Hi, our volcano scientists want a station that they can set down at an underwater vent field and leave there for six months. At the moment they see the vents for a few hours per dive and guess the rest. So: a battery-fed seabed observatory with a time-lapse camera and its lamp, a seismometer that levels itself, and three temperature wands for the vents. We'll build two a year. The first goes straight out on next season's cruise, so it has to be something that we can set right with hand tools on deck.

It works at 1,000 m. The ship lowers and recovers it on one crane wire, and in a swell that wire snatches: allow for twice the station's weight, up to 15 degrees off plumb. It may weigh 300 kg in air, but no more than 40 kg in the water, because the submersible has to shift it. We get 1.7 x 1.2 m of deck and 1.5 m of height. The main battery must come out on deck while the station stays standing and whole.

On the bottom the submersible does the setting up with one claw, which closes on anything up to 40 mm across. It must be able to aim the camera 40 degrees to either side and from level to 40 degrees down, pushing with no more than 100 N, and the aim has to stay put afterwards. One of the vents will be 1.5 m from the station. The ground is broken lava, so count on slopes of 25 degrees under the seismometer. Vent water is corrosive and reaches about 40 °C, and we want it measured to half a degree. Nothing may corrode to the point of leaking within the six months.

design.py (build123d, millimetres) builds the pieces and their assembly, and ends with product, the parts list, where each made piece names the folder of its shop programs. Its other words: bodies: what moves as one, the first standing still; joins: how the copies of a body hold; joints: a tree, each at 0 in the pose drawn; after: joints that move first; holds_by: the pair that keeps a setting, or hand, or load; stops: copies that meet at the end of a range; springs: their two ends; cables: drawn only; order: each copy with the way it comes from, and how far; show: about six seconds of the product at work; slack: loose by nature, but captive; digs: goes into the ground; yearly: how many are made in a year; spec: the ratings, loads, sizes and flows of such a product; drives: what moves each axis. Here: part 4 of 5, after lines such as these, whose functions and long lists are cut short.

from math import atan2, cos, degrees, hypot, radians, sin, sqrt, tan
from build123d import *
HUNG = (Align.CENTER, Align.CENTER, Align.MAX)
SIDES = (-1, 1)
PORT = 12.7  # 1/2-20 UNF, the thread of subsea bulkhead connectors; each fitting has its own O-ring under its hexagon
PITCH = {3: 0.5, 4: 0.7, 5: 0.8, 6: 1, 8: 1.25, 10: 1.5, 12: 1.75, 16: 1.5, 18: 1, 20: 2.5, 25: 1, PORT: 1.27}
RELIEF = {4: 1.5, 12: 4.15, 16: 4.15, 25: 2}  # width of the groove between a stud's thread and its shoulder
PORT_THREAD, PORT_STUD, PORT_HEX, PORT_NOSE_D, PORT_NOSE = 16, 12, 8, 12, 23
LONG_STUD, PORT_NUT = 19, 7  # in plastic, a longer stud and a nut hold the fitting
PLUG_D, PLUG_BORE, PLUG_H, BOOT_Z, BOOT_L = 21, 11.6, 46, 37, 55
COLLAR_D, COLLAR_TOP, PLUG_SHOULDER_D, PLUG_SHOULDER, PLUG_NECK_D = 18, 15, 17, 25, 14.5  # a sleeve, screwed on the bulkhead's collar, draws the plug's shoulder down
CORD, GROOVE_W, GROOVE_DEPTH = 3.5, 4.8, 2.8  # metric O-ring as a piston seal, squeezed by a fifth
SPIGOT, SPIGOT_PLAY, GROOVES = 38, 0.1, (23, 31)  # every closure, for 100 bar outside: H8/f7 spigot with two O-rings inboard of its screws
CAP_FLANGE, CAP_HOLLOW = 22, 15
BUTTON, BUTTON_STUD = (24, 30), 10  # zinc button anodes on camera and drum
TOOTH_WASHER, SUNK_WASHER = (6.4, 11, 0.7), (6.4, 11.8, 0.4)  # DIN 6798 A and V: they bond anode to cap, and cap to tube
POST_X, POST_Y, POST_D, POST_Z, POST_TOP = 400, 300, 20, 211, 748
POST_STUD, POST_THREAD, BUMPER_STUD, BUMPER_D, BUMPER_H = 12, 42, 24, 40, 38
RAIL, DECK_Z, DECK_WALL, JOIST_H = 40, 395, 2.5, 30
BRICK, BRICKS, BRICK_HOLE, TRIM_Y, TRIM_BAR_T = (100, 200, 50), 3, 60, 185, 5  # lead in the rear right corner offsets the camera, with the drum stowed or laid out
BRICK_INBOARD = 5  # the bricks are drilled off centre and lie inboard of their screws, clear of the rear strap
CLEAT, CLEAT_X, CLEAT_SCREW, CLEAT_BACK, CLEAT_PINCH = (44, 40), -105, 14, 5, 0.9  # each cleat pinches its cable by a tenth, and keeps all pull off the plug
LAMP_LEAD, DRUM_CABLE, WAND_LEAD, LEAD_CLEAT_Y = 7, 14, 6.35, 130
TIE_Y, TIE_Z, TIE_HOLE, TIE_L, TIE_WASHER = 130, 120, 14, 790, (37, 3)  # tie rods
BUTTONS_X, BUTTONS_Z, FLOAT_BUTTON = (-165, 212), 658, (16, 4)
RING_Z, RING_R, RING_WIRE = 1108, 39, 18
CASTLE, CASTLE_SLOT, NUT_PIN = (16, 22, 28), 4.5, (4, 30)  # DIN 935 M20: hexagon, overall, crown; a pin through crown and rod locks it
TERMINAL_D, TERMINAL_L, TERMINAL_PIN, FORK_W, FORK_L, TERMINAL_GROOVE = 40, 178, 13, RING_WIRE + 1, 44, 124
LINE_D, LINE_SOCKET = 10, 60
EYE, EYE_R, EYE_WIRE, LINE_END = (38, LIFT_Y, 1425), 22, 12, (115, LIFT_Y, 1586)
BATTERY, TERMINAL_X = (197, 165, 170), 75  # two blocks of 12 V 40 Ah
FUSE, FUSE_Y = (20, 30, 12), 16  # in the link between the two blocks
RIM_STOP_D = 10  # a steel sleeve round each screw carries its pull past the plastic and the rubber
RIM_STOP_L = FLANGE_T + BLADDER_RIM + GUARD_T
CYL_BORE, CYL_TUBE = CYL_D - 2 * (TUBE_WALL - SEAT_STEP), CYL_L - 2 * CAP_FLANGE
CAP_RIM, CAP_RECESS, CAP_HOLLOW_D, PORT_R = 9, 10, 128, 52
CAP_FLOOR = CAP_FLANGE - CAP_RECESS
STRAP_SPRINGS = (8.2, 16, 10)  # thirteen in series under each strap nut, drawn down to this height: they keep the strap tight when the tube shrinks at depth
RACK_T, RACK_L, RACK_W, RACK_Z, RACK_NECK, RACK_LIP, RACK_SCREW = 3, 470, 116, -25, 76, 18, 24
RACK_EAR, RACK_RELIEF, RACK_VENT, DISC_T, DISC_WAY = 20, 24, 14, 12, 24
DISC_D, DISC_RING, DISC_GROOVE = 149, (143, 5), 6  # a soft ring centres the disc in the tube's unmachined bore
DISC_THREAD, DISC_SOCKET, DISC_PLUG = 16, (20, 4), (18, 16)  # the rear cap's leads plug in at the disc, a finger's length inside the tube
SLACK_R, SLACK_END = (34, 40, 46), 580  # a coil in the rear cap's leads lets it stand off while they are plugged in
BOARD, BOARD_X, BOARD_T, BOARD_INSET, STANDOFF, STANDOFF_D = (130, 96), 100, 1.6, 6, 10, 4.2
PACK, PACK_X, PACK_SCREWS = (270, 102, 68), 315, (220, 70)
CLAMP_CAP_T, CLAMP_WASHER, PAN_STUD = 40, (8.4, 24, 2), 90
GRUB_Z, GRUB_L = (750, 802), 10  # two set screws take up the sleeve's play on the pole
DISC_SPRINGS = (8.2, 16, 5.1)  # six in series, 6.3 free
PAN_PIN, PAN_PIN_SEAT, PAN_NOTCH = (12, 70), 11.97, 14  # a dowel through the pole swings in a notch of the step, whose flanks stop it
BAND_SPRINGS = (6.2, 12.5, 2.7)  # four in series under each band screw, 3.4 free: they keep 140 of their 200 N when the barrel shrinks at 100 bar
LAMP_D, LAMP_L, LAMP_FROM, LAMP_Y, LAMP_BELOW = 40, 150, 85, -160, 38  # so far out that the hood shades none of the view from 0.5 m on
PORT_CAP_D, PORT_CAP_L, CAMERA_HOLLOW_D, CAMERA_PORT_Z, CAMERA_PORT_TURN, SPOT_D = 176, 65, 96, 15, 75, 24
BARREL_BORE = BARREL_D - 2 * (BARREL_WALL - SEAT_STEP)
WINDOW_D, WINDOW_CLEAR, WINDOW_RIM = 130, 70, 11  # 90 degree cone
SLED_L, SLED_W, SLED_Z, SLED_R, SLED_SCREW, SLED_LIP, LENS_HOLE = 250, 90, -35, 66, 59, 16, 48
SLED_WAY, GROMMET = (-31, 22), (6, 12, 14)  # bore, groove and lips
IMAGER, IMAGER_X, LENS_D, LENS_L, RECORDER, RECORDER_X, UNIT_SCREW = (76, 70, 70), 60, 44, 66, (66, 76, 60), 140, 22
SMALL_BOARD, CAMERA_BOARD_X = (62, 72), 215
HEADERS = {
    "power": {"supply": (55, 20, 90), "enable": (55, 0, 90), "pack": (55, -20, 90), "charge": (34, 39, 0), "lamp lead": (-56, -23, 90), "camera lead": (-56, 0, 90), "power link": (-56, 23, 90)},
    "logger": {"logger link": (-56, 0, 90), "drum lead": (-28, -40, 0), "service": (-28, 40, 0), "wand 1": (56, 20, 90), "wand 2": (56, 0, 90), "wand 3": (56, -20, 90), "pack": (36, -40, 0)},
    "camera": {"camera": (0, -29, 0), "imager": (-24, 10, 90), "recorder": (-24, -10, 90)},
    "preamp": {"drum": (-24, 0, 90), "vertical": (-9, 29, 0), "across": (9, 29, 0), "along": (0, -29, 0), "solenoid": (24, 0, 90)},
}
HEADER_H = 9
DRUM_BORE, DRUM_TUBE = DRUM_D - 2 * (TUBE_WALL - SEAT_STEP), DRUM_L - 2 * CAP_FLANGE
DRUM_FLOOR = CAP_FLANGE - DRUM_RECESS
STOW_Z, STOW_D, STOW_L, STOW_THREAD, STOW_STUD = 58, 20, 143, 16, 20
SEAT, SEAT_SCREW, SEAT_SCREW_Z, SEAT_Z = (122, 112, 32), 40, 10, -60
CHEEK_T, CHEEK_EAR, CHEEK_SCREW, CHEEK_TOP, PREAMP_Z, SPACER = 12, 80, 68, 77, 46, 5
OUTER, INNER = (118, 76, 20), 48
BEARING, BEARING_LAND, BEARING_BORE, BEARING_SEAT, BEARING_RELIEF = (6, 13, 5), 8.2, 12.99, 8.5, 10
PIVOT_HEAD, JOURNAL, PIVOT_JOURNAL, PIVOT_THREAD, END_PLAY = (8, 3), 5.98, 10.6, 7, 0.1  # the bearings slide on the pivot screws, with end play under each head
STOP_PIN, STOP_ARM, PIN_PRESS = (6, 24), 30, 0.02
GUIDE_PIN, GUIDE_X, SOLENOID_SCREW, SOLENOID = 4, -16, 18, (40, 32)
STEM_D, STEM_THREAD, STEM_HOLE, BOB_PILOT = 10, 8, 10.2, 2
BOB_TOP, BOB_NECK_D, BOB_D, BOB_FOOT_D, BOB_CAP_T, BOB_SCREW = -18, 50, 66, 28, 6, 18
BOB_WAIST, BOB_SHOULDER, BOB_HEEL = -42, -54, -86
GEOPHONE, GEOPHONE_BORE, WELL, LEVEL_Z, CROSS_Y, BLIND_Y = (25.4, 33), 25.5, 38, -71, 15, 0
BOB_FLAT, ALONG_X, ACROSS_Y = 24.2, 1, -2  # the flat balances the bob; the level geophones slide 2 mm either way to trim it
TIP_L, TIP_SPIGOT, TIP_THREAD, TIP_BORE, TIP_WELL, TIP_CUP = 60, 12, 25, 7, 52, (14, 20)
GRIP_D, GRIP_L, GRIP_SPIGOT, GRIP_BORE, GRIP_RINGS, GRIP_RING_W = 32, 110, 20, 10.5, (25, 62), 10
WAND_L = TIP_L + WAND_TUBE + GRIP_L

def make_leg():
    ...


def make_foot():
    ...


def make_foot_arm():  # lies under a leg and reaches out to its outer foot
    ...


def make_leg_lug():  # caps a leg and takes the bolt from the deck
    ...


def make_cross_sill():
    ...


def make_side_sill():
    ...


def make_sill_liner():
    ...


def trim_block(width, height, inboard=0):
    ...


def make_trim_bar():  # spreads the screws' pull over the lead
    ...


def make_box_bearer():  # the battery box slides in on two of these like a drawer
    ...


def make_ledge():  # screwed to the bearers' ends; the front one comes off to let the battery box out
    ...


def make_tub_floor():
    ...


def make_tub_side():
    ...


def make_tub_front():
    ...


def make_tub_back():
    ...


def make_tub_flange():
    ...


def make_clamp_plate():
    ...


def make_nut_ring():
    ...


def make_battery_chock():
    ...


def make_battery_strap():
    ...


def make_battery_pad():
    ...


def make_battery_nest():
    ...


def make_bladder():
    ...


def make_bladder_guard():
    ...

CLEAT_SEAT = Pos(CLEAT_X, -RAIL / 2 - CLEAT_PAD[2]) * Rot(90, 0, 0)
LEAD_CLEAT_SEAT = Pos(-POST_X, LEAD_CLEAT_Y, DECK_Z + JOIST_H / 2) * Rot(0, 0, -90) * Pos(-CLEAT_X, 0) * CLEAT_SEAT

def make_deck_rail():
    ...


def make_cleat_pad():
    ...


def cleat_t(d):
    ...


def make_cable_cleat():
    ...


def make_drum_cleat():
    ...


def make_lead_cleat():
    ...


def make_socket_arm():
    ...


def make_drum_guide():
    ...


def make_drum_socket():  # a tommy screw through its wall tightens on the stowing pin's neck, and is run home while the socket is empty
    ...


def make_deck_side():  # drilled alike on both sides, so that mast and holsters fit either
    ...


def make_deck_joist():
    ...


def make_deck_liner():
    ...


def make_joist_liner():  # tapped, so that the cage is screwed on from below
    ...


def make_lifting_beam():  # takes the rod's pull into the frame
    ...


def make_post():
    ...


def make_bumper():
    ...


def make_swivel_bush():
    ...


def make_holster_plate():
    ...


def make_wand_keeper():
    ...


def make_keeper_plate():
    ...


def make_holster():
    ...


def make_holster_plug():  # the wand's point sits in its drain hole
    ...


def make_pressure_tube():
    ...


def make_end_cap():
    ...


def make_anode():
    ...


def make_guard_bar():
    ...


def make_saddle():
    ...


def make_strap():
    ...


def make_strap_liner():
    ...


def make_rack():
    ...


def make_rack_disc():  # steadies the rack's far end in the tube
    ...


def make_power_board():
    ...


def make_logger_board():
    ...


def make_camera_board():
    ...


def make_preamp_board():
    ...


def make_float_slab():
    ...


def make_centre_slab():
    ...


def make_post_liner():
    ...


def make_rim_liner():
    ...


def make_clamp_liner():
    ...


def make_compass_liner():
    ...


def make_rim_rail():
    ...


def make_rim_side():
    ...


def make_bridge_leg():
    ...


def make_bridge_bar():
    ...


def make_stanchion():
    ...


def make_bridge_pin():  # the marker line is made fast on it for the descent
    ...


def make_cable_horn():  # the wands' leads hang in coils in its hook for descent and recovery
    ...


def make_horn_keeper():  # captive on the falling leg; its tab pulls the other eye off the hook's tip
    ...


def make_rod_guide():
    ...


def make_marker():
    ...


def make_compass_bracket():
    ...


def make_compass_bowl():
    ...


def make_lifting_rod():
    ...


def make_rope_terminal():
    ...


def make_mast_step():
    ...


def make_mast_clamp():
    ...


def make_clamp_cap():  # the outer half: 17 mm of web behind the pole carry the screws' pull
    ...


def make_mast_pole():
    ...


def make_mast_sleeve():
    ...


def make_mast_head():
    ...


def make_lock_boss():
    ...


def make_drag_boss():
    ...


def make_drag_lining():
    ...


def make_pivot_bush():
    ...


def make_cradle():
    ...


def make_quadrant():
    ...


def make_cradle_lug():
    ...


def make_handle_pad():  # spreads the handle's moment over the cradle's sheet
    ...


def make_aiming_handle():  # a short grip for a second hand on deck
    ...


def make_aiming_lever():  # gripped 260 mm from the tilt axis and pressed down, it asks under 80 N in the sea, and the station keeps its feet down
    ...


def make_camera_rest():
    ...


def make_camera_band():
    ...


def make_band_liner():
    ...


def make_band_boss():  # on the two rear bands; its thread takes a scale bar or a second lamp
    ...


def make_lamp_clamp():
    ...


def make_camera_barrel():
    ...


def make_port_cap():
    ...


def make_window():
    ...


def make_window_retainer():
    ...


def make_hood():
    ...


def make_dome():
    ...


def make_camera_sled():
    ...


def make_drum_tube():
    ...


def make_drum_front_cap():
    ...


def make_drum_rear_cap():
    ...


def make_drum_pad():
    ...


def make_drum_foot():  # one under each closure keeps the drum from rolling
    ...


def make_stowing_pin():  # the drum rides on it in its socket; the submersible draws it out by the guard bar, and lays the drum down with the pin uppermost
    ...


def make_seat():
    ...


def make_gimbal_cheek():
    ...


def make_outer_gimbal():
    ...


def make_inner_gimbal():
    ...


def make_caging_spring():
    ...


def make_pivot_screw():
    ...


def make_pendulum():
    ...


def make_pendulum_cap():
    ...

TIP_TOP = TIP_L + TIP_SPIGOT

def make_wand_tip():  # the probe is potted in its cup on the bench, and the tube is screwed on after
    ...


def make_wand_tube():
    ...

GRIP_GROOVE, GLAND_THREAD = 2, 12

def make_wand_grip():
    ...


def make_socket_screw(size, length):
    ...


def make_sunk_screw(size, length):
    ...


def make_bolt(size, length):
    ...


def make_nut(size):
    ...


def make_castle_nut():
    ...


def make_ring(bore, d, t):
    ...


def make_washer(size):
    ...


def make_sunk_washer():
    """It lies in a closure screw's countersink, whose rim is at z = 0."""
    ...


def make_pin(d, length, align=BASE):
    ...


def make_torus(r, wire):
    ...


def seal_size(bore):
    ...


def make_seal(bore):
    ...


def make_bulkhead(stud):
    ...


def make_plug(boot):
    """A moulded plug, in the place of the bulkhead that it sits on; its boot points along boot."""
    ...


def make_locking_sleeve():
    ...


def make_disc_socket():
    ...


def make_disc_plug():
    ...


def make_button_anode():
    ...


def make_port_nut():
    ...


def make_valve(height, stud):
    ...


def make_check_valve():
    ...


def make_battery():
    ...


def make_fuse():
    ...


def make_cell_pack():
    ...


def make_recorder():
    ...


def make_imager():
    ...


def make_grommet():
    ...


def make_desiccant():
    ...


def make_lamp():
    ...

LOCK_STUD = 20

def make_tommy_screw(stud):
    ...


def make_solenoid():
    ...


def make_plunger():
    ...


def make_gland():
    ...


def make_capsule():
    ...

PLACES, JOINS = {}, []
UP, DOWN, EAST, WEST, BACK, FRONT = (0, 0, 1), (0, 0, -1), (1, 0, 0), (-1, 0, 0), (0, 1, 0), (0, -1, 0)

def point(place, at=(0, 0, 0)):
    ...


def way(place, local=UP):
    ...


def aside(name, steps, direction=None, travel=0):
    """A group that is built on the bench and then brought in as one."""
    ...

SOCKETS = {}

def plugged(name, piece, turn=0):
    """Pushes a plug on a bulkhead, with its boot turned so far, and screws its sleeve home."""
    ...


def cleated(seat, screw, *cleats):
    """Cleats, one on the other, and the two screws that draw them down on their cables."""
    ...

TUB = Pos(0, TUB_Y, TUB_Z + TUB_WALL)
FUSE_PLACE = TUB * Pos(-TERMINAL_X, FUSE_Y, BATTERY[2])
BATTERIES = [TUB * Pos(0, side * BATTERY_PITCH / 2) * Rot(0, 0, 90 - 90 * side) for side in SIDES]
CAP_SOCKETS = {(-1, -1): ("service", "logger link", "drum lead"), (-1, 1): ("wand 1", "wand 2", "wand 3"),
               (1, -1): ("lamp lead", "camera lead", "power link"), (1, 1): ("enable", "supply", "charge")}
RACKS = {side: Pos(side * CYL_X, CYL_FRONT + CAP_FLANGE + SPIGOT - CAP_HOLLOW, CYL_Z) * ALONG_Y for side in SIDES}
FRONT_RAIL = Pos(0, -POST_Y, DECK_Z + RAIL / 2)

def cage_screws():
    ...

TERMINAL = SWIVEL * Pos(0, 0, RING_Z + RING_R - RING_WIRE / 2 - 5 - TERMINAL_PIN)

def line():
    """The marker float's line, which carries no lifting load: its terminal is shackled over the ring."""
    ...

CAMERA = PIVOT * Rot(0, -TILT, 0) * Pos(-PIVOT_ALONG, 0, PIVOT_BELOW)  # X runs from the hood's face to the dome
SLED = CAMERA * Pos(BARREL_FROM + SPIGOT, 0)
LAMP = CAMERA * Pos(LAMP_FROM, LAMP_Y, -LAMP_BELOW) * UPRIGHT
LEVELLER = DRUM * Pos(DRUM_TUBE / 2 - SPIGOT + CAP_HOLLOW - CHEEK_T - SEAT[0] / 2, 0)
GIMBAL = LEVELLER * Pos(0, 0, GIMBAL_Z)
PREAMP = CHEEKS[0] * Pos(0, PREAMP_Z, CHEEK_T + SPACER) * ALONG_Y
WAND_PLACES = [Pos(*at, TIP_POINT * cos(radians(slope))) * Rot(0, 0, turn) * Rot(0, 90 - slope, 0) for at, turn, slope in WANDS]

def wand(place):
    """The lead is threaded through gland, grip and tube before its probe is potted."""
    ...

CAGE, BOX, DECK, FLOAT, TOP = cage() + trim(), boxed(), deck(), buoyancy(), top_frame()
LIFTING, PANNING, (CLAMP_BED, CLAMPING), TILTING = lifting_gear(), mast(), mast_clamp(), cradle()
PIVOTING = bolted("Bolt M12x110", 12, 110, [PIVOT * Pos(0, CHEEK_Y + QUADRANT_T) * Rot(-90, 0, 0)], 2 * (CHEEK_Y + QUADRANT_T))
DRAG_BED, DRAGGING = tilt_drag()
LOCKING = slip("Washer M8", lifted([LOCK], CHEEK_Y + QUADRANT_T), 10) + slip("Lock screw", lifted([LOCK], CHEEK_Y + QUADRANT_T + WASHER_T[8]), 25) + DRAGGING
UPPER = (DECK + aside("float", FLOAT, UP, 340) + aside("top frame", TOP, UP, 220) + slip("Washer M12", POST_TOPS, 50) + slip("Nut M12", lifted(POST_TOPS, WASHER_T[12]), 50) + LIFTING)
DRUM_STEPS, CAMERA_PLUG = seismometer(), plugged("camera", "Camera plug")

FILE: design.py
PLUG_TURNS = {"drum lead": -40, "logger link": 20, "camera lead": 30, "power link": -90, "lamp lead": 110, "wand 1": 0, "wand 2": -120, "wand 3": 120, "supply": 100, "battery": 0}
HARNESS = [step for name, turn in PLUG_TURNS.items() for step in plugged(name, "Plug", turn)] + plugged("service", "Dummy plug") + plugged("charge", "Dummy plug")
HARNESS += cleated(FRONT_RAIL * CLEAT_SEAT, "Screw M4x35", ("Cable cleat", LAMP_LEAD), ("Drum cleat", DRUM_CABLE)) + cleated(LEAD_CLEAT_SEAT, "Screw M4x16", ("Lead cleat", WAND_LEAD))
LINE = line()
ORDER = (CAGE + aside("upper frame", UPPER, UP, 260) + cage_screws() + BOX
         + CLAMP_BED + aside("mast", PANNING, UP, 330) + CLAMPING + DRAG_BED + aside("cradle", TILTING, UP, 200) + PIVOTING + LOCKING + CAMERA_PLUG
         + aside("seismometer", DRUM_STEPS, UP, 230) + plugged("drum", "Inline plug") + HARNESS
         + [step for k, place in enumerate(WAND_PLACES) for step in aside(f"wand {k + 1}", wand(place), way(place), 100)]
         + LINE + plugged("enable", "Enabling plug"))


# ================================================================ cables
def on(body, place, *points):
    return [(body, point(place, at)) for at in points]


def at_frame(*points):
    return [("frame", list(at)) for at in points]


def cable(d, finish, stops):
    """A cable through stops; at each it points from the stop before to the one after."""
    points = [Vector(*at) for body, at in stops]
    towards = [(points[k + 1] - points[k]).normalized() for k in range(len(points) - 1)]
    ways = [(a + b).normalized() for a, b in zip(towards[:1] + towards, towards + towards[-1:])]
    return {"d": d, "finish": finish, "through": [[body, at, [round(v, 4) for v in w]] for (body, at), w in zip(stops, ways)]}


def wire(d, finish, stops):
    """A lead inside a housing: it runs straight from stop to stop, and turns close to each."""
    dressed = stops[:1]
    for (body, start), (next_body, end) in zip(stops, stops[1:]):
        run = Vector(*end) - Vector(*start)
        if run.length > 8 * d and body == next_body:
            dressed += [(body, point(Pos(start), run.normalized() * along)) for along in (3 * d, run.length - 3 * d)]
        dressed.append((next_body, end))
    return cable(d, finish, dressed)


def boot(name, body="frame"):
    return on(body, SOCKETS[name][0], (0, 0, PORT_NOSE), (12, 0, BOOT_Z), (24, 0, BOOT_Z), (BOOT_L, 0, BOOT_Z), (BOOT_L + 14, 0, BOOT_Z))


def tail(name, depth, body="frame"):
    """The leads of a bulkhead, from its stud to the inside of its housing."""
    return on(body, SOCKETS[name][0], (0, 0, -PORT_STUD), (0, 0, -depth))


def header(board, name, place, body="frame", rise=12):
    x, y, turn = HEADERS[board][name]
    return on(body, place, (x, y, BOARD_T + HEADER_H + rise), (x, y, BOARD_T + HEADER_H))

def cylinder_wiring(side, board):
    rack, card = RACKS[side], RACKS[side] * Pos(BOARD_X, 0, RACK_Z + STANDOFF - RACK_T)
    through, wires = CAP_FLOOR + SPIGOT - CAP_HOLLOW + 2, []
    for name in CAP_SOCKETS[side, -1]:
        x, y, z = (rack.inverse() * SOCKETS[name][0]).position
        round_neck = on("frame", rack, (15, 47 * y / abs(y), -31), (18, 47 * y / abs(y), -8)) if z < RACK_Z else []
        wires.append(tail(name, through) + round_neck + header(board, name, card, rise=18))
    plug = RACK_L + DISC_T + DISC_SOCKET[1] + DISC_PLUG[1] / 2
    for k, name in enumerate(CAP_SOCKETS[side, 1]):
        x, y, z = (rack.inverse() * SOCKETS[name][0]).position
        start, r, beside = degrees(atan2(y, z)) % 360 + 45, SLACK_R[k], 3.5 * (k - 1)
        turns = [radians(start + n * (SLACK_END - start) / 9) for n in range(10)]
        loop = [(plug + 8 - n, r * sin(a), r * cos(a)) for n, a in enumerate(turns)]
        wires.append(tail(name, through) + on("frame", rack, *loop, (plug, -26, beside), (plug, -DISC_PLUG[0] / 2, beside)))
        over = [(RACK_L + 2, beside, 0), (RACK_L - 8, beside, 2), (RACK_L - 12, 2 * beside, 14), (RACK_L - 12, 2 * beside, 42), (RACK_L - 24, 2 * beside, PORT_R), (PACK_X - PACK[0] / 2, 2 * beside, PORT_R)]
        wires.append(on("frame", rack, *over) + header(board, name, card, rise=22))
    wires.append(on("frame", rack, (PACK_X - PACK[0] / 2, -36, 25), (PACK_X - PACK[0] / 2 - 12, -36, 25)) + header(board, "pack", card, rise=14))
    return [wire(3, "black rubber", stops) for stops in wires]


def battery_wiring():
    post = lambda k, side: on("frame", BATTERIES[k], (side * TERMINAL_X, BATTERY[1] / 2 - 25, BATTERY[2] + 8), (side * (TERMINAL_X + 4), BATTERY[1] / 2 - 32, BATTERY[2] + 18))
    fuse = lambda side: on("frame", FUSE_PLACE, *[(0, side * (FUSE[1] / 2 + out), FUSE[2] / 2) for out in (0, 8)])
    inside, top = on("frame", SOCKETS["battery"][0], (0, 0, -LONG_STUD - 12), (0, 0, -LONG_STUD)), BATTERY[2] + 18
    return [cable(4, "red rubber", post(1, 1) + on("frame", TUB, (108, 112, top - 6), (122, 120, 140)) + inside),
            cable(4, "black rubber", post(0, -1) + on("frame", TUB, (112, -90, top - 8), (128, -30, 150), (130, 20, 120), (126, 112, 106)) + inside),
            cable(4, "black rubber", post(0, 1) + on("frame", TUB, (-92, -110, top), (-94, -40, top)) + fuse(-1)[::-1]),
            cable(4, "black rubber", fuse(1) + on("frame", TUB, (-94, 60, top), (-92, 105, top)) + post(1, -1)[::-1])]


def camera_wiring():
    card = SLED * Pos(CAMERA_BOARD_X, 0, SLED_Z + STANDOFF - RACK_T)
    inlet = tail("camera", PORT_CAP_D / 2 - WINDOW_CLEAR / 2 + 2, "camera") + on("camera", SLED, (-38, -29, 14), (-22, -30, 16), (-8, *SLED_WAY), (8, *SLED_WAY), (22, -28, 44), (110, -26, 44), (190, -29, 30))
    imager = on("camera", SLED, (IMAGER_X, 10, SLED_Z + IMAGER[2]), (IMAGER_X + 6, 10, SLED_Z + IMAGER[2] + 9), (175, 10, 36))
    recorder = on("camera", SLED, (RECORDER_X + RECORDER[0] / 2, -10, 12), (RECORDER_X + RECORDER[0] / 2 + 8, -10, 12))
    return [cable(3, "black rubber", stops + header("camera", name, card, "camera")) for name, stops in (("camera", inlet), ("imager", imager), ("recorder", recorder))]


def drum_wiring():
    """Fine twisted pairs; they follow the pendulum up to its neck, and cross each axis close to it."""
    ends = lambda name: header("preamp", name, PREAMP, rise=4)
    neck, half, face = BOB_NECK_D / 2 + 2, GEOPHONE[1] / 2, -SEAT[0] / 2
    out = lambda y: (on("outer gimbal", GIMBAL, (-42, 3 * y, -17), (-54, y, -15))
                     + on("frame", LEVELLER, (face + 4, 1.5 * y, 8), (face - 4, 1.5 * y, -2), (face - 20, 2 * y, 0), (face - 31, 3 * y, 14)))
    leads = {
        "vertical": on("pendulum", GIMBAL, (0, -6, BOB_TOP - WELL + GEOPHONE[1]), (0, -13, BOB_TOP - 4), (0, -neck, BOB_TOP - 4), (-18, -24, -20)) + out(-3),
        "across": on("pendulum", GIMBAL, (0, ACROSS_Y - GEOPHONE[1], LEVEL_Z + 6), (0, ACROSS_Y - GEOPHONE[1] - 3, LEVEL_Z + 12), (0, -neck, BOB_SHOULDER + 4), (-6, -neck, -32), (-20, -23, -24)) + out(-5),
        "along": on("pendulum", GIMBAL, (ALONG_X - half, CROSS_Y, LEVEL_Z + 6), (-28, CROSS_Y + 4, LEVEL_Z + 7), (-29, 21, BOB_SHOULDER), (-22, 19, BOB_WAIST), (-22, 19, -24)) + out(4),
        "solenoid": on("inner gimbal", GIMBAL, (-SOLENOID[0] / 2, 0, 18), (-SOLENOID[0] / 2 - 5, 8, 20), (-24, 22, 22)) + on("outer gimbal", GIMBAL, (-38, 16, 24), (-50, 0, 16))
        + on("frame", LEVELLER, (face + 5, 0, CHEEK_TOP - 6), (face - 2, 0, CHEEK_TOP + 4), (face - 20, 0, CHEEK_TOP + 5), (face - 30, 0, CHEEK_TOP)),
    }
    trunk = tail("drum", DRUM_FLOOR + SPIGOT - CAP_HOLLOW + 4) + on("frame", LEVELLER, (20, -40, -68), (face - 12, -40, -68), (face - 26, -36, -40), (face - 31, -10, 10))
    return [wire(1, "red rubber", stops + ends(name)) for name, stops in leads.items()] + [wire(3, "black rubber", trunk + ends("drum"))]


def gripped(seat, d, across=0, under=0):
    """A cable's way through a cleat."""
    return on("frame", seat, *[(x, across, under + CLEAT_PINCH * d / 2) for x in (-CLEAT[0] / 2 - d, -CLEAT[0] / 2, CLEAT[0] / 2, CLEAT[0] / 2 + d)])


def wand_lead(k, loose, dressed):
    """Its loose length, 1.3 m or more, lets the wand rise clear of its holster, which takes 0.7 m."""
    return cable(WAND_LEAD, "#c9bfa6 rubber", on("frame", WAND_PLACES[k], (0, 0, TIP_TOP - TIP_WELL + 25), (0, 0, WAND_L + 22), (0, 0, WAND_L + 40)) + at_frame(*loose)
                 + gripped(LEAD_CLEAT_SEAT, WAND_LEAD, (k - 1) * WAND_LEAD)[::-1] + at_frame(*dressed) + boot(f"wand {k + 1}")[::-1])


PALE = "#f0ead2 rubber"
SPLICE, SPLICE_STEPS = Location(Plane((-336, -396, 126), z_dir=(113, -40, 92))), ((18, 75), (23, 55), (28, 32))  # moulded on the drum's cable: diameters and half lengths
TAPE = Location(Plane((-428, -352, 46), z_dir=(40, -24, 20)))
TIES = [(60 + 45 * k, -POST_Y - RAIL / 2 - 6, DECK_Z + RAIL / 2) for k in range(4)]  # white ties on the lamp's lead, along the deck rail
LINE_RUNS = ((Vector(point(TERMINAL, (0, 0, TERMINAL_L + 10))), Vector(*EYE) + Vector(-8, 0, -EYE_R)), (Vector(*EYE) + Vector(10, 0, EYE_R - 2), Vector(*LINE_END)))
SEIZINGS = ((0, 0.55, 0.75), (1, 0.3, 0.42), (1, 0.72, 0.86))  # pale twine on the line's splices: which run, from and to along it
CABLES = [
    cable(9, "#2a1c14 rubber", boot("camera", "camera") + on("camera", CAMERA, (180, -116, 38), (222, -118, 16), (240, -124, -30), (226, -126, -85), (200, -124, -135))
          + at_frame((-496, -305, 790), (-470, -310, 742), (-412, -328, 730), (-378, -330, 688), (-340, -318, 634), (-226, -310, 612), (-103, -310, 515), (11, -327, 436),
                     (85, -345, 400), (150, -400, 385)) + boot("camera lead")[::-1]),
    cable(LAMP_LEAD, "black rubber", on("camera", LAMP, (0, 0, LAMP_L), (0, 0, LAMP_L + 10)) + on("camera", CAMERA, (262, -156, -62), (240, -142, -110), (210, -134, -145))
          + at_frame((-486, -318, 790), (-478, -312, 700), (-476, -296, 560), (-462, -316, 440), (-400, -328, 412), (-270, -326, 402), (-200, -326, 420))
          + gripped(FRONT_RAIL * CLEAT_SEAT, LAMP_LEAD) + at_frame(*TIES, (250, -338, 408), (305, -400, 396)) + boot("lamp lead")[::-1]),
    cable(10, PALE, boot("logger link") + at_frame((-178, -432, 212), (-160, -392, 290), (-190, -352, 368), (-178, -346, 434), (-95, -345, 452), (0, -340, 428), (55, -352, 372), (125, -372, 330), (180, -430, 298))
          + boot("power link")[::-1]),
    # The drum's cable has 1.2 m free of its cleat; to lift the drum out of its socket takes 1 m
    cable(DRUM_CABLE, PALE, on("frame", SOCKETS["drum"][0], (0, 0, PORT_NOSE), (0, 0, BOOT_Z + BOOT_L), (0, 0, BOOT_Z + BOOT_L + 10)) + at_frame((-466, -252, 47), (-450, -285, 42), (-447, -325, 39)) + on("frame", TAPE, (0, 0, -8), (0, 0, 8))
          + on("frame", SPLICE, (0, 0, -85), (0, 0, 0), (0, 0, 85)) + at_frame((-245, -460, 235), (-255, -540, 320), (-270, -640, 420), (-225, -685, 485), (-150, -620, 480), (-80, -510, 448), (-36, -430, 424), (-32, -378, 415))
          + gripped(FRONT_RAIL * CLEAT_SEAT, DRUM_CABLE, under=cleat_t(LAMP_LEAD))[::-1] + at_frame((-174, -378, 408), (-172, -425, 384)) + boot("drum lead")[::-1]),
    cable(12, "black rubber", boot("battery") + at_frame((18, 128, 190), (40, 176, 228), (105, 200, 280), (175, 202, 308)) + boot("supply")[::-1]),
    wand_lead(0, [(-1400, 800, 300), (-1370, 560, 245), (-1230, 500, 350), (-1050, 430, 150), (-900, 330, 20), (-700, 190, 110), (-540, 70, 290), (-452, 56, 390)], [(-446, 182, 380), (-462, 192, 320)]),
    wand_lead(1, [(-940, -150, 452), (-850, -50, 462), (-730, 20, 460), (-700, 70, 380), (-770, 110, 260), (-900, 230, 100), (-985, 320, 12), (-900, 270, 5), (-700, 240, 5), (-590, 130, 90),
                  (-530, 40, 280), (-480, 25, 385), (-452, 56, 412)], [(-436, 182, 392), (-408, 192, 356)]),
    wand_lead(2, [(-625, -270, 610), (-560, -190, 550), (-490, -120, 490), (-466, -80, 350), (-462, -40, 160), (-458, 30, 40), (-450, 100, 70), (-446, 70, 190), (-446, 10, 330), (-442, 15, 410), (-436, 56, 420)], [(-452, 186, 400), (-470, 178, 320), (-430, 192, 256)]),
    cable(LINE_D, "#3c3c44 rope", on("line", TERMINAL, (0, 0, TERMINAL_L - LINE_SOCKET), (0, 0, TERMINAL_L + 10)) + on("line", Pos(*EYE), (-8, 0, -EYE_R))),
    cable(LINE_D, "#3c3c44 rope", on("line", Pos(*EYE), (10, 0, EYE_R - 2)) + on("line", Pos(*LINE_END), (0, 0, 0))),  # on to a float
    *battery_wiring(), *cylinder_wiring(-1, "logger"), *cylinder_wiring(1, "power"), *camera_wiring(), *drum_wiring(),
    *[cable(d, PALE, on("frame", SPLICE, (0, 0, -half), (0, 0, half))) for d, half in SPLICE_STEPS],
    cable(DRUM_CABLE + 2, "black rubber", on("frame", TAPE, (0, 0, -8), (0, 0, 8))),  # turns of tape
    cable(SPLICE_STEPS[-1][0] + 2, "black rubber", on("frame", SPLICE, (0, 0, 4), (0, 0, 22))),
    *[cable(LAMP_LEAD + 3, "white plastic", on("frame", Pos(at), (-3, 0, 0), (3, 0, 0))) for at in TIES],
    *[cable(LINE_D + 6, "#8c9088 rope", on("line", Pos(), *[LINE_RUNS[k][0] * (1 - t) + LINE_RUNS[k][1] * t for t in span])) for k, *span in SEIZINGS],
]


def placed(piece, shape):
    return [place * shape for place in PLACES[piece]]


if __name__ == "__main__":
    assembly = Compound(children=[
        *placed("Leg", make_leg()),  # Leg
        *placed("Foot", make_foot()),  # Foot
        *placed("Foot arm", make_foot_arm()),  # Foot arm
        *placed("Leg lug", make_leg_lug()),  # Leg lug
        *placed("Cross sill", make_cross_sill()),  # Cross sill
        *placed("Side sill", make_side_sill()),  # Side sill
        *placed("Sill liner", make_sill_liner()),  # Sill liner
        *placed("Trim bar", make_trim_bar()),  # Trim bar
        *placed("Box bearer", make_box_bearer()),  # Box bearer
        *placed("Ledge", make_ledge()),  # Ledge
        *placed("Tub floor", make_tub_floor()),  # Tub floor
        *placed("Tub side", make_tub_side()),  # Tub side
        *placed("Tub front", make_tub_front()),  # Tub front
        *placed("Tub back", make_tub_back()),  # Tub back
        *placed("Tub flange", make_tub_flange()),  # Tub flange
        *placed("Clamp plate", make_clamp_plate()),  # Clamp plate
        *placed("Nut ring", make_nut_ring()),  # Nut ring
        *placed("Battery chock", make_battery_chock()),  # Battery chock
        *placed("Battery strap", make_battery_strap()),  # Battery strap
        *placed("Battery pad", make_battery_pad()),  # Battery pad
        *placed("Battery nest", make_battery_nest()),  # Battery nest
        *placed("Bladder", make_bladder()),  # Bladder
        *placed("Bladder guard", make_bladder_guard()),  # Bladder guard
        *placed("Deck rail", make_deck_rail()),  # Deck rail
        *placed("Deck side", make_deck_side()),  # Deck side
        *placed("Deck joist", make_deck_joist()),  # Deck joist
        *placed("Deck liner", make_deck_liner()),  # Deck liner
        *placed("Joist liner", make_joist_liner()),  # Joist liner
        *placed("Lifting beam", make_lifting_beam()),  # Lifting beam
        *placed("Cleat pad", make_cleat_pad()),  # Cleat pad
        *placed("Socket arm", make_socket_arm()),  # Socket arm
        *placed("Drum socket", make_drum_socket()),  # Drum socket
        *placed("Drum guide", make_drum_guide()),  # Drum guide
        *placed("Post", make_post()),  # Post
        *placed("Bumper", make_bumper()),  # Bumper
        *placed("Swivel bush", make_swivel_bush()),  # Swivel bush
        *placed("Cable cleat", make_cable_cleat()),  # Cable cleat
        *placed("Drum cleat", make_drum_cleat()),  # Drum cleat
        *placed("Lead cleat", make_lead_cleat()),  # Lead cleat
        *placed("Holster plate", make_holster_plate()),  # Holster plate
        *placed("Holster", make_holster()),  # Holster
        *placed("Holster plug", make_holster_plug()),  # Holster plug
        *placed("Wand keeper", make_wand_keeper()),  # Wand keeper
        *placed("Keeper plate", make_keeper_plate()),  # Keeper plate
        *placed("Pressure tube", make_pressure_tube()),  # Pressure tube
        *placed("End cap", make_end_cap()),  # End cap
        *placed("Anode", make_anode()),  # Anode
        *placed("Guard bar", make_guard_bar()),  # Guard bar
        *placed("Saddle", make_saddle()),  # Saddle
        *placed("Strap", make_strap()),  # Strap
        *placed("Strap liner", make_strap_liner()),  # Strap liner
        *placed("Rack", make_rack()),  # Rack
        *placed("Rack disc", make_rack_disc()),  # Rack disc
        *placed("Power board", make_power_board()),  # Power board
        *placed("Logger board", make_logger_board()),  # Logger board
        *placed("Camera board", make_camera_board()),  # Camera board
        *placed("Preamp board", make_preamp_board()),  # Preamp board
        *placed("Float slab", make_float_slab()),  # Float slab
        *placed("Centre slab", make_centre_slab()),  # Centre slab
        *placed("Rim rail", make_rim_rail()),  # Rim rail
        *placed("Rim side", make_rim_side()),  # Rim side
        *placed("Post liner", make_post_liner()),  # Post liner
        *placed("Rim liner", make_rim_liner()),  # Rim liner
        *placed("Clamp liner", make_clamp_liner()),  # Clamp liner
        *placed("Compass liner", make_compass_liner()),  # Compass liner
        *placed("Bridge leg", make_bridge_leg()),  # Bridge leg
        *placed("Bridge bar", make_bridge_bar()),  # Bridge bar
        *placed("Stanchion", make_stanchion()),  # Stanchion
        *placed("Bridge pin", make_bridge_pin()),  # Bridge pin
        *placed("Cable horn", make_cable_horn()),  # Cable horn
        *placed("Horn keeper", make_horn_keeper()),  # Horn keeper
        *placed("Rod guide", make_rod_guide()),  # Rod guide
        *placed("Marker", make_marker()),  # Marker
        *placed("Compass bracket", make_compass_bracket()),  # Compass bracket
        *placed("Compass bowl", make_compass_bowl()),  # Compass bowl
        *placed("Lifting rod", make_lifting_rod()),  # Lifting rod
        *placed("Rope terminal", make_rope_terminal()),  # Rope terminal
        *placed("Mast step", make_mast_step()),  # Mast step
        *placed("Mast clamp", make_mast_clamp()),  # Mast clamp
        *placed("Clamp cap", make_clamp_cap()),  # Clamp cap
        *placed("Mast pole", make_mast_pole()),  # Mast pole
        *placed("Mast sleeve", make_mast_sleeve()),  # Mast sleeve
        *placed("Mast head", make_mast_head()),  # Mast head
        *placed("Lock boss", make_lock_boss()),  # Lock boss
        *placed("Drag boss", make_drag_boss()),  # Drag boss
        *placed("Drag lining", make_drag_lining()),  # Drag lining
        *placed("Pivot bush", make_pivot_bush()),  # Pivot bush
        *placed("Cradle", make_cradle()),  # Cradle
        *placed("Quadrant", make_quadrant()),  # Quadrant
        *placed("Cradle lug", make_cradle_lug()),  # Cradle lug
        *placed("Handle pad", make_handle_pad()),  # Handle pad
        *placed("Aiming handle", make_aiming_handle()),  # Aiming handle
        *placed("Aiming lever", make_aiming_lever()),  # Aiming lever
        *placed("Camera rest", make_camera_rest()),  # Camera rest
        *placed("Camera band", make_camera_band()),  # Camera band
        *placed("Band liner", make_band_liner()),  # Band liner
        *placed("Band boss", make_band_boss()),  # Band boss
        *placed("Lamp clamp", make_lamp_clamp()),  # Lamp clamp
        *placed("Camera barrel", make_camera_barrel()),  # Camera barrel
        *placed("Port cap", make_port_cap()),  # Port cap
        *placed("Window", make_window()),  # Window
        *placed("Window retainer", make_window_retainer()),  # Window retainer
        *placed("Hood", make_hood()),  # Hood
        *placed("Dome", make_dome()),  # Dome
        *placed("Camera sled", make_camera_sled()),  # Camera sled
        *placed("Drum tube", make_drum_tube()),  # Drum tube
        *placed("Drum front cap", make_drum_front_cap()),  # Drum front cap
        *placed("Drum rear cap", make_drum_rear_cap()),  # Drum rear cap
        *placed("Drum pad", make_drum_pad()),  # Drum pad
        *placed("Drum foot", make_drum_foot()),  # Drum foot
        *placed("Stowing pin", make_stowing_pin()),  # Stowing pin
        *placed("Seat", make_seat()),  # Seat
        *placed("Gimbal cheek", make_gimbal_cheek()),  # Gimbal cheek
        *placed("Outer gimbal", make_outer_gimbal()),  # Outer gimbal
        *placed("Inner gimbal", make_inner_gimbal()),  # Inner gimbal
        *placed("Pivot screw", make_pivot_screw()),  # Pivot screw
        *placed("Pendulum", make_pendulum()),  # Pendulum
        *placed("Pendulum cap", make_pendulum_cap()),  # Pendulum cap
        *placed("Caging spring", make_caging_spring()),  # Caging spring
        *placed("Wand tip", make_wand_tip()),  # Wand tip
        *placed("Wand tube", make_wand_tube()),  # Wand tube
        *placed("Wand grip", make_wand_grip()),  # Wand grip
        *placed("Screw M3x8", make_socket_screw(3, 8)),  # Screw M3x8
        *placed("Screw M3x16", make_socket_screw(3, 16)),  # Screw M3x16
        *placed("Screw M4x10", make_socket_screw(4, 10)),  # Screw M4x10
        *placed("Screw M4x16", make_socket_screw(4, 16)),  # Screw M4x16
        *placed("Screw M4x35", make_socket_screw(4, 35)),  # Screw M4x35
        *placed("Screw M5x12", make_socket_screw(5, 12)),  # Screw M5x12
        *placed("Screw M5x16", make_socket_screw(5, 16)),  # Screw M5x16
        *placed("Screw M5x20", make_socket_screw(5, 20)),  # Screw M5x20
        *placed("Screw M5x25", make_socket_screw(5, 25)),  # Screw M5x25
        *placed("Screw M6x12", make_socket_screw(6, 12)),  # Screw M6x12
        *placed("Screw M6x16", make_socket_screw(6, 16)),  # Screw M6x16
        *placed("Screw M6x20", make_socket_screw(6, 20)),  # Screw M6x20
        *placed("Screw M6x25", make_socket_screw(6, 25)),  # Screw M6x25
        *placed("Screw M6x40", make_socket_screw(6, 40)),  # Screw M6x40
        *placed("Screw M6x45", make_socket_screw(6, 45)),  # Screw M6x45
        *placed("Screw M6x55", make_socket_screw(6, 55)),  # Screw M6x55
        *placed("Screw M8x30", make_socket_screw(8, 30)),  # Screw M8x30
        *placed("Screw M8x35", make_socket_screw(8, 35)),  # Screw M8x35
        *placed("Screw M8x180", make_socket_screw(8, 180)),  # Screw M8x180
        *placed("Screw M10x35", make_socket_screw(10, 35)),  # Screw M10x35
        *placed("Screw M10x55", make_socket_screw(10, 55)),  # Screw M10x55
        *placed("Cap screw", make_sunk_screw(6, 20)),  # Cap screw
        *placed("Sunk screw M4x12", make_sunk_screw(4, 12)),  # Sunk screw M4x12
        *placed("Set screw", make_pin(4, 6, HUNG)),  # Set screw
        *placed("Set screw M8", make_pin(8, GRUB_L, HUNG)),  # Set screw M8
        *placed("Bolt M8x65", make_bolt(8, 65)),  # Bolt M8x65
        *placed("Bolt M8x90", make_bolt(8, 90)),  # Bolt M8x90
        *placed("Bolt M8x110", make_bolt(8, 110)),  # Bolt M8x110
        *placed("Bolt M10x75", make_bolt(10, 75)),  # Bolt M10x75
        *placed("Bolt M12x110", make_bolt(12, 110)),  # Bolt M12x110
        *placed("Nut M6", make_nut(6)),  # Nut M6
        *placed("Nut M8", make_nut(8)),  # Nut M8
        *placed("Nut M10", make_nut(10)),  # Nut M10
        *placed("Nut M12", make_nut(12)),  # Nut M12
        *placed("Nut M20", make_castle_nut()),  # Nut M20
        *placed("Nut pin", make_ring(2.4, NUT_PIN[0] + 0.04, NUT_PIN[1])),  # Nut pin
        *placed("Washer M6", make_washer(6)),  # Washer M6
        *placed("Washer M8", make_washer(8)),  # Washer M8
        *placed("Washer M12", make_washer(12)),  # Washer M12
        *placed("Washer M20", make_washer(20)),  # Washer M20
        *placed("Tie rod", make_pin(12, TIE_L, HUNG)),  # Tie rod
        *placed("Stop pin", make_pin(*STOP_PIN)),  # Stop pin
        *placed("Guide pin", make_pin(GUIDE_PIN, 24)),  # Guide pin
        *placed("Pan pin", make_pin(*PAN_PIN)),  # Pan pin
        *placed("Standoff", make_ring(3, STANDOFF_D, STANDOFF)),  # Standoff
        *placed("Bearing outer", make_ring(BEARING_LAND + 0.4, *BEARING[1:])),  # Bearing outer
        *placed("Bearing inner", make_ring(BEARING[0], BEARING_LAND, BEARING[2])),  # Bearing inner
        *placed("Cylinder seal", make_seal(CYL_BORE)),  # Cylinder seal
        *placed("Camera seal", make_seal(BARREL_BORE)),  # Camera seal
        *placed("Drum seal", make_seal(DRUM_BORE)),  # Drum seal
        *placed("Window seal", make_seal(WINDOW_D)),  # Window seal
        *placed("Disc ring", make_torus((DISC_RING[0] + DISC_RING[1]) / 2, DISC_RING[1])),  # Disc ring
        *placed("Gland", make_gland()),  # Gland
        *placed("Wide washer", make_ring(13, *TIE_WASHER)),  # Wide washer
        *placed("Wide washer M8", make_ring(*CLAMP_WASHER)),  # Wide washer M8
        *placed("Disc springs", make_ring(*DISC_SPRINGS)),  # Disc springs
        *placed("Band springs", make_ring(*BAND_SPRINGS)),  # Band springs
        *placed("Strap springs", make_ring(*STRAP_SPRINGS)),  # Strap springs
        *placed("Tooth washer", make_ring(*TOOTH_WASHER)),  # Tooth washer
        *placed("Sunk washer", make_sunk_washer()),  # Sunk washer
        *placed("Spacer", make_ring(3.2, 6, SPACER)),  # Spacer
        *placed("Rim stop", make_ring(6.4, RIM_STOP_D, RIM_STOP_L)),  # Rim stop
        *placed("Bulkhead", make_bulkhead(PORT_STUD)),  # Bulkhead

        *placed("Battery bulkhead", make_bulkhead(LONG_STUD)),  # Battery bulkhead
        *placed("Port nut", make_port_nut()),  # Port nut
        *placed("Plug", make_plug(EAST)),  # Plug
        *placed("Camera plug", make_plug(EAST)),  # Camera plug
        *placed("Inline plug", make_plug(UP)),  # Inline plug
        *placed("Dummy plug", make_plug(None)),  # Dummy plug
        *placed("Enabling plug", make_plug(None)),  # Enabling plug
        *placed("Locking sleeve", make_locking_sleeve()),  # Locking sleeve
        *placed("Disc socket", make_disc_socket()),  # Disc socket
        *placed("Disc plug", make_disc_plug()),  # Disc plug
        *placed("Vent plug", make_valve(12, PORT_STUD)),  # Vent plug
        *placed("Fill valve", make_valve(26, LONG_STUD)),  # Fill valve
        *placed("Check valve", make_check_valve()),  # Check valve
        *placed("Button anode", make_button_anode()),  # Button anode
        *placed("Battery", make_battery()),  # Battery
        *placed("Battery fuse", make_fuse()),  # Battery fuse
        *placed("Trim weight", trim_block(BRICK[0], BRICK[2], BRICK_INBOARD)),  # Trim weight
        *placed("Cell pack", make_cell_pack()),  # Cell pack
        *placed("Imager", make_imager()),  # Imager
        *placed("Recorder", make_recorder()),  # Recorder
        *placed("Grommet", make_grommet()),  # Grommet
        *placed("Desiccant", make_desiccant()),  # Desiccant
        *placed("Float button", make_pin(*FLOAT_BUTTON)),  # Float button
        *placed("Lamp", make_lamp()),  # Lamp
        *placed("Lock screw", make_tommy_screw(LOCK_STUD)),  # Lock screw
        *placed("Pan screw", make_tommy_screw(PAN_STUD)),  # Pan screw
        *placed("Solenoid", make_solenoid()),  # Solenoid
        *placed("Solenoid plunger", make_plunger()),  # Solenoid plunger
        *placed("Vertical geophone", make_pin(*GEOPHONE)),  # Vertical geophone
        *placed("Horizontal geophone", make_pin(*GEOPHONE)),  # Horizontal geophone
        *placed("Thermistor", make_pin(TIP_BORE - 0.2, 25)),  # Thermistor
        *placed("Grip ring", make_ring(GRIP_D - 2 * GRIP_GROOVE, GRIP_D + 1, GRIP_RING_W)),  # Grip ring
        *placed("Compass", make_capsule()),  # Compass
        *placed("Lifting ring", make_torus(RING_R, RING_WIRE)),  # Lifting ring
        *placed("Line ring", make_torus(EYE_R, EYE_WIRE)),  # Line ring
    ])


STEEL, ALLOY, SHEET_ALLOY, ACETAL, TITANIUM = "stainless steel 316", "aluminium 6061-T6", "aluminium 5052-H32", "acetal (POM)", "titanium grade 2"
WHITE, MINT, AMBER, CAGE_GREY, BRIGHT = "#eeeee6 paint", "#cfe2d8 paint", "#f6b032 paint", "#8f8d78 paint", "stainless steel"
OLIVE, SAGE = "#b5ab72 anodised aluminium", "#b9bb9c anodised aluminium"
ORANGE, NATURAL, BLACK, BOARD_GREEN = "#f7953f plastic", "#f2f2ec plastic", "black plastic", "green plastic"
SOLENOID_NAME = "pull solenoid actuator 24 V 43 W pulsed, 13.3 ohm, 90 N over 1 mm at 1.5 A"  # wound to lift on the cell pack too


def made(piece, material, finish, **more):
    return {piece: {"folder": piece.lower().replace(" ", "_"), "material": material, "finish": finish, **more}}


def unit(name, material, finish, grams, **more):
    return {"bought": name, "material": material, "finish": finish, "grams": grams, **more}


def fastener(name):
    return {"bought": name, "material": STEEL, "finish": BRIGHT}


def thread(male, size, start, end):
    return {"male": male, "d": size, "pitch": PITCH[size], "from": list(start), "to": list(end)}


def inserts(spots):
    return [thread(False, 4, (x, y, 0), (x, y, 9)) for x, y in spots]


PORT_STUD_THREAD, LONG_STUD_THREAD = ([thread(True, PORT, (0, 0, 0), (0, 0, -stud))] for stud in (PORT_STUD, LONG_STUD))
COLLAR_THREAD, SLEEVE_THREAD = ([thread(male, COLLAR_D, (0, 0, PORT_HEX + 1), (0, 0, COLLAR_TOP))] for male in (True, False))

product = {
    "name": "Ocean bottom observatory",
    "yearly": 2,
    "pieces": {
        **made("Leg", STEEL, CAGE_GREY),
        **made("Foot", STEEL, CAGE_GREY),
        **made("Foot arm", STEEL, CAGE_GREY),
        **made("Leg lug", STEEL, CAGE_GREY),
        **made("Cross sill", STEEL, CAGE_GREY),
        **made("Side sill", STEEL, CAGE_GREY),
        **made("Sill liner", STEEL, CAGE_GREY),
        **made("Trim bar", STEEL, CAGE_GREY),
        **made("Box bearer", STEEL, CAGE_GREY),
        **made("Ledge", STEEL, CAGE_GREY),
        **made("Tub floor", "HDPE", ORANGE),
        **made("Tub side", "HDPE", ORANGE),
        **made("Tub front", "HDPE", ORANGE),
        **made("Tub back", "HDPE", ORANGE),
        **made("Tub flange", "HDPE", ORANGE),
        **made("Clamp plate", STEEL, "#f7953f paint"),
        **made("Nut ring", STEEL, "black paint"),
        **made("Battery chock", "HDPE", ORANGE),
        **made("Battery strap", STEEL, BRIGHT),
        **made("Battery pad", "rubber NBR", "black rubber"),
        **made("Battery nest", "rubber NBR", "black rubber"),
        **made("Bladder", "rubber NBR", "#3a1410 rubber"),
        **made("Bladder guard", "HDPE", ORANGE),
        **made("Deck rail", STEEL, BRIGHT),
        **made("Deck side", STEEL, BRIGHT),
        **made("Deck joist", STEEL, BRIGHT),
        **made("Deck liner", STEEL, BRIGHT),
        **made("Joist liner", STEEL, BRIGHT),
        **made("Lifting beam", STEEL, BRIGHT),
        **made("Cleat pad", STEEL, BRIGHT),
        **made("Socket arm", STEEL, BRIGHT),
        **made("Drum socket", STEEL, BRIGHT),
        **made("Drum guide", ACETAL, NATURAL),
        **made("Post", STEEL, BRIGHT, threads=[thread(True, POST_STUD, (0, 0, -RELIEF[POST_STUD]), (0, 0, -BUMPER_STUD))]),
        **made("Bumper", ACETAL, NATURAL, threads=[thread(False, POST_STUD, (0, 0, 0), (0, 0, -BUMPER_STUD - 3))]),
        **made("Swivel bush", ACETAL, NATURAL),
        **made("Cable cleat", ACETAL, NATURAL),
        **made("Drum cleat", ACETAL, NATURAL),
        **made("Lead cleat", ACETAL, NATURAL),
        **made("Holster plate", "PVC", NATURAL),
        **made("Holster", "PVC", "#2c2c36 plastic"),
        **made("Holster plug", "PVC", "#2c2c36 plastic"),
        **made("Wand keeper", "rubber EPDM", "black rubber"),
        **made("Keeper plate", STEEL, BRIGHT),
        **made("Pressure tube", ALLOY, OLIVE),
        **made("End cap", ALLOY, OLIVE),
        **made("Anode", "zinc", "#e4e4e8 zinc"),
        **made("Guard bar", STEEL, WHITE),
        **made("Saddle", "HDPE", BLACK),
        **made("Strap", STEEL, "black paint"),
        **made("Rack", SHEET_ALLOY, "aluminium"),
        **made("Rack disc", ACETAL, NATURAL),
        **made("Power board", "FR4", BOARD_GREEN),
        **made("Logger board", "FR4", BOARD_GREEN),
        **made("Camera board", "FR4", BOARD_GREEN),
        **made("Preamp board", "FR4", BOARD_GREEN),
        **made("Float slab", "foam", AMBER),
        **made("Centre slab", "foam", AMBER),
        **made("Rim rail", STEEL, WHITE),
        **made("Rim side", STEEL, WHITE),
        **made("Post liner", STEEL, WHITE),
        **made("Rim liner", STEEL, WHITE),
        **made("Clamp liner", STEEL, WHITE),
        **made("Compass liner", STEEL, WHITE),
        **made("Bridge leg", STEEL, WHITE),
        **made("Bridge bar", STEEL, WHITE),
        **made("Stanchion", STEEL, WHITE),
        **made("Bridge pin", STEEL, WHITE),
        **made("Cable horn", STEEL, WHITE),
        **made("Horn keeper", "rubber EPDM", "black rubber"),
        **made("Rod guide", ACETAL, NATURAL),
        **made("Marker", ACETAL, "#bfe6e6 plastic"),
        **made("Compass bracket", STEEL, BRIGHT),
        **made("Compass bowl", "PVC", "#d8281e plastic"),
        **made("Lifting rod", STEEL, BRIGHT),
        **made("Rope terminal", STEEL, "#f2cf4a paint"),
        **made("Mast step", ACETAL, NATURAL),
        **made("Mast clamp", ACETAL, NATURAL),
        **made("Clamp cap", ACETAL, NATURAL),
        **made("Mast pole", STEEL, "#23262b paint"),
        **made("Mast sleeve", STEEL, MINT),
        **made("Mast head", STEEL, MINT),
        **made("Lock boss", STEEL, MINT),
        **made("Drag boss", STEEL, MINT),
        **made("Drag lining", "phenolic laminate", "#6a4426 plastic"),
        **made("Pivot bush", ACETAL, NATURAL),
        **made("Cradle", STEEL, WHITE),
        **made("Quadrant", STEEL, WHITE),
        **made("Cradle lug", STEEL, WHITE),
        **made("Handle pad", STEEL, WHITE),
        **made("Aiming handle", STEEL, WHITE),
        **made("Aiming lever", STEEL, WHITE),
        **made("Camera rest", "HDPE", NATURAL),
        **made("Camera band", STEEL, "black paint"),
        **made("Band liner", "rubber EPDM", "black rubber"),
        **made("Band boss", STEEL, BRIGHT),
        **made("Lamp clamp", ACETAL, BLACK),
        **made("Camera barrel", ALLOY, SAGE),
        **made("Port cap", ALLOY, SAGE),
        **made("Window", "acrylic", "clear"),
        **made("Window retainer", ALLOY, SAGE),
        **made("Hood", "PVC", "#c4d2bc plastic"),
        **made("Dome", ALLOY, SAGE),
        **made("Camera sled", SHEET_ALLOY, "aluminium"),
        **made("Drum tube", ALLOY, WHITE),
        **made("Drum front cap", ALLOY, WHITE),
        **made("Drum rear cap", ALLOY, WHITE, threads=[thread(False, STOW_THREAD, (0, STOW_Z, DRUM_FLOOR), (0, STOW_Z, DRUM_FLOOR - STOW_STUD - 3))]),
        **made("Drum pad", "rubber EPDM", "#33261c rubber"),
        **made("Drum foot", "HDPE", BLACK),
        **made("Stowing pin", STEEL, WHITE, threads=[thread(True, STOW_THREAD, (0, 0, -RELIEF[STOW_THREAD]), (0, 0, -STOW_STUD))]),
        **made("Seat", ALLOY, "aluminium"),
        **made("Gimbal cheek", ALLOY, "aluminium"),
        **made("Outer gimbal", ALLOY, "aluminium", threads=[thread(False, 4, (side * OUTER[0] / 2, 0, 0), (side * (OUTER[0] / 2 - PIVOT_THREAD - 1.5), 0, 0)) for side in SIDES]),
        **made("Inner gimbal", ALLOY, "aluminium", threads=[thread(False, 4, (0, side * INNER / 2, 0), (0, side * (INNER / 2 - PIVOT_THREAD - 1.5), 0)) for side in SIDES]),
        **made("Pivot screw", "stainless steel 303", BRIGHT, threads=[thread(True, 4, (0, 0, -PIVOT_JOURNAL - RELIEF[4]), (0, 0, -PIVOT_JOURNAL - PIVOT_THREAD))]),
        **made("Pendulum", "brass C360", "brass"),
        **made("Pendulum cap", "brass C360", "brass", threads=[thread(False, STEM_THREAD, (0, 0, BOB_CAP_T), (0, 0, -BOB_PILOT))]),
        **made("Caging spring", "spring steel", "steel"),
        **made("Wand tip", TITANIUM, WHITE, threads=[thread(True, TIP_THREAD, (0, 0, TIP_L + RELIEF[TIP_THREAD]), (0, 0, TIP_TOP))]),
        **made("Wand tube", TITANIUM, WHITE, threads=[thread(False, TIP_THREAD, (0, 0, 0), (0, 0, TIP_SPIGOT + 3))]),
        **made("Wand grip", "PVC", NATURAL),
        **made("Strap liner", "rubber EPDM", "black rubber"),
        "Screw M3x8": fastener("ISO4762 M3x8"),
        "Screw M3x16": fastener("ISO4762 M3x16"),
        "Screw M4x10": fastener("ISO4762 M4x10"),
        "Screw M4x16": fastener("ISO4762 M4x16"),
        "Screw M4x35": fastener("ISO4762 M4x35"),
        "Screw M5x12": fastener("ISO4762 M5x12"),
        "Screw M5x16": fastener("ISO4762 M5x16"),
        "Screw M5x20": fastener("ISO4762 M5x20"),
        "Screw M5x25": fastener("ISO4762 M5x25"),
        "Screw M6x12": fastener("ISO4762 M6x12"),
        "Screw M6x16": fastener("ISO4762 M6x16"),
        "Screw M6x20": fastener("ISO4762 M6x20"),
        "Screw M6x25": fastener("ISO4762 M6x25"),
        "Screw M6x40": fastener("ISO4762 M6x40"),
        "Screw M6x45": fastener("ISO4762 M6x45"),
        "Screw M6x55": fastener("ISO4762 M6x55"),
        "Screw M8x30": fastener("ISO4762 M8x30"),
        "Screw M8x35": fastener("ISO4762 M8x35"),
        "Screw M8x180": fastener("ISO4762 M8x180"),
        "Screw M10x35": fastener("ISO4762 M10x35"),
        "Screw M10x55": fastener("ISO4762 M10x55"),
        "Cap screw": fastener("ISO10642 M6x20"),
        "Sunk screw M4x12": fastener("ISO10642 M4x12"),
        "Set screw": fastener("ISO4026 M4x6"),
        "Set screw M8": fastener("ISO4026 M8x10"),
        "Bolt M8x65": fastener("ISO4017 M8x65"),
        "Bolt M8x90": fastener("ISO4017 M8x90"),
        "Bolt M8x110": unit("hexagon bolt DIN 931 M8x110, A4-70", STEEL, BRIGHT, 49, threads=[thread(True, 8, (0, 0, -88), (0, 0, -110))]),  # its plain shank guides the strap springs
        "Bolt M10x75": fastener("ISO4017 M10x75"),
        "Bolt M12x110": unit("hexagon bolt ISO 4014 M12x110, A4-70", STEEL, BRIGHT, 113, threads=[thread(True, 12, (0, 0, -80), (0, 0, -110))]),  # its plain shank runs in the bushes
        "Nut M6": fastener("ISO7040 M6"),
        "Nut M8": fastener("ISO7040 M8"),
        "Nut M10": fastener("ISO7040 M10"),
        "Nut M12": fastener("ISO7040 M12"),
        "Nut M20": unit("castle nut DIN 935 M20, A4-70", STEEL, BRIGHT, 72, threads=[thread(False, 20, (0, 0, 0), (0, 0, CASTLE[0]))]),
        "Nut pin": unit("spring pin ISO 8752 4 x 30, stainless", STEEL, BRIGHT, 2),
        "Washer M6": fastener("ISO7089 M6"),
        "Washer M8": fastener("ISO7089 M8"),
        "Washer M12": fastener("ISO7089 M12"),
        "Washer M20": fastener("ISO7089 M20"),
        "Tie rod": fastener("ROD M12x790"),
        "Stop pin": fastener("ISO2338 6x24"),
        "Guide pin": fastener("ISO2338 4x24"),
        "Pan pin": fastener("ISO2338 12x70"),
        "Standoff": fastener("STANDOFF M3x10"),
        "Bearing outer": {"bought": "BEARING 686"},
        "Bearing inner": {"bought": "BEARING 686"},
        "Cylinder seal": {"bought": f"ORING {seal_size(CYL_BORE)}x{CORD}", "material": "rubber NBR"},
        "Camera seal": {"bought": f"ORING {seal_size(BARREL_BORE)}x{CORD}", "material": "rubber NBR"},
        "Drum seal": {"bought": f"ORING {seal_size(DRUM_BORE)}x{CORD}", "material": "rubber NBR"},
        "Window seal": {"bought": f"ORING {seal_size(WINDOW_D)}x{CORD}", "material": "rubber NBR"},
        "Disc ring": {"bought": f"ORING {DISC_RING[0]}x{DISC_RING[1]}", "material": "rubber NBR"},
        "Gland": {"bought": "GLAND M12", "finish": NATURAL},
        "Wide washer": unit("wide washer ISO 7093 M12, A4", STEEL, BRIGHT, 22),
        "Wide washer M8": unit("wide washer ISO 7093 M8, A4", STEEL, BRIGHT, 6),
        "Disc springs": unit("six disc springs DIN 2093 B16, stainless, stacked in series: 255 N at 5.1 mm", STEEL, BRIGHT, 4),
        "Band springs": unit("four disc springs DIN 2093 B12.5, stainless, stacked in series: 200 N at 2.7 mm", STEEL, BRIGHT, 1.5),
        "Strap springs": unit("thirteen disc springs DIN 2093 B16, stainless, stacked in series: 330 N at 10 mm", STEEL, BRIGHT, 9),
        "Tooth washer": unit("serrated lock washer DIN 6798 A 6.4, A4", STEEL, BRIGHT, 0.4),
        "Sunk washer": unit("countersunk serrated lock washer DIN 6798 V 6.4, A4", STEEL, BRIGHT, 0.3),
        "Spacer": unit("nylon spacer 3.2 x 6 x 5", "PA6", NATURAL, 0.2),
        "Rim stop": unit("spacer 6.4 x 10 x 24, A4", STEEL, BRIGHT, 9),
        "Bulkhead": unit("wet-mate bulkhead connector MCBH, 1/2-20 UNF, keyed, 300 V 10 A, 300 bar", STEEL, "#1c1c1c rubber", 45, threads=PORT_STUD_THREAD + COLLAR_THREAD),
        "Battery bulkhead": unit("wet-mate bulkhead connector MCBH, long 1/2-20 UNF stud, keyed, 300 V 10 A, 300 bar", STEEL, "#1c1c1c rubber", 50, threads=LONG_STUD_THREAD + COLLAR_THREAD),
        "Port nut": unit("thin nut 1/2-20 UNF, A4", STEEL, BRIGHT, 10, threads=[thread(False, PORT, (0, 0, 0), (0, 0, PORT_NUT))]),
        "Plug": unit("wet-mate right-angle plug MCIL, moulded on its cable", "rubber CR", PALE, 30),
        "Camera plug": unit("wet-mate right-angle plug MCIL, black, moulded on its cable", "rubber CR", "#2a1c14 rubber", 30),
        "Inline plug": unit("wet-mate straight plug MCIL, moulded on its cable", "rubber CR", PALE, 30),
        "Dummy plug": unit("wet-mate dummy plug MCDC", "rubber CR", "black rubber", 14),
        "Enabling plug": unit("wet-mate shorting plug MCDC, 10 A: the main switch", "rubber CR", "red rubber", 14),
        "Locking sleeve": unit("locking sleeve MCDLS for a wet-mate plug", ACETAL, BLACK, 5, threads=SLEEVE_THREAD),
        "Disc socket": unit("keyed panel socket, 6 poles of 8 A, M16 x 1.5", "PA6", BLACK, 8, threads=[thread(True, DISC_THREAD, (0, 0, 0), (0, 0, 2 - DISC_T))]),
        "Disc plug": unit("keyed right-angle plug, latching, 6 poles of 8 A", "PA6", BLACK, 8),
        "Vent plug": unit("pressure relief and purge plug, 1/2-20 UNF, 600 bar", STEEL, BRIGHT, 35, threads=PORT_STUD_THREAD),
        "Fill valve": unit("oil fill valve, self-closing, 1/2-20 UNF", STEEL, BRIGHT, 50, threads=LONG_STUD_THREAD),
        "Check valve": unit("gas relief check valve, 0.02 bar, bonded grommet mount", "PVC", BLACK, 12),
        "Button anode": unit("zinc button anode 24 x 30, M8 stud", "zinc", "#8c8e92 zinc", 80, threads=[thread(True, 8, (0, 0, 0), (0, 0, -BUTTON_STUD))]),
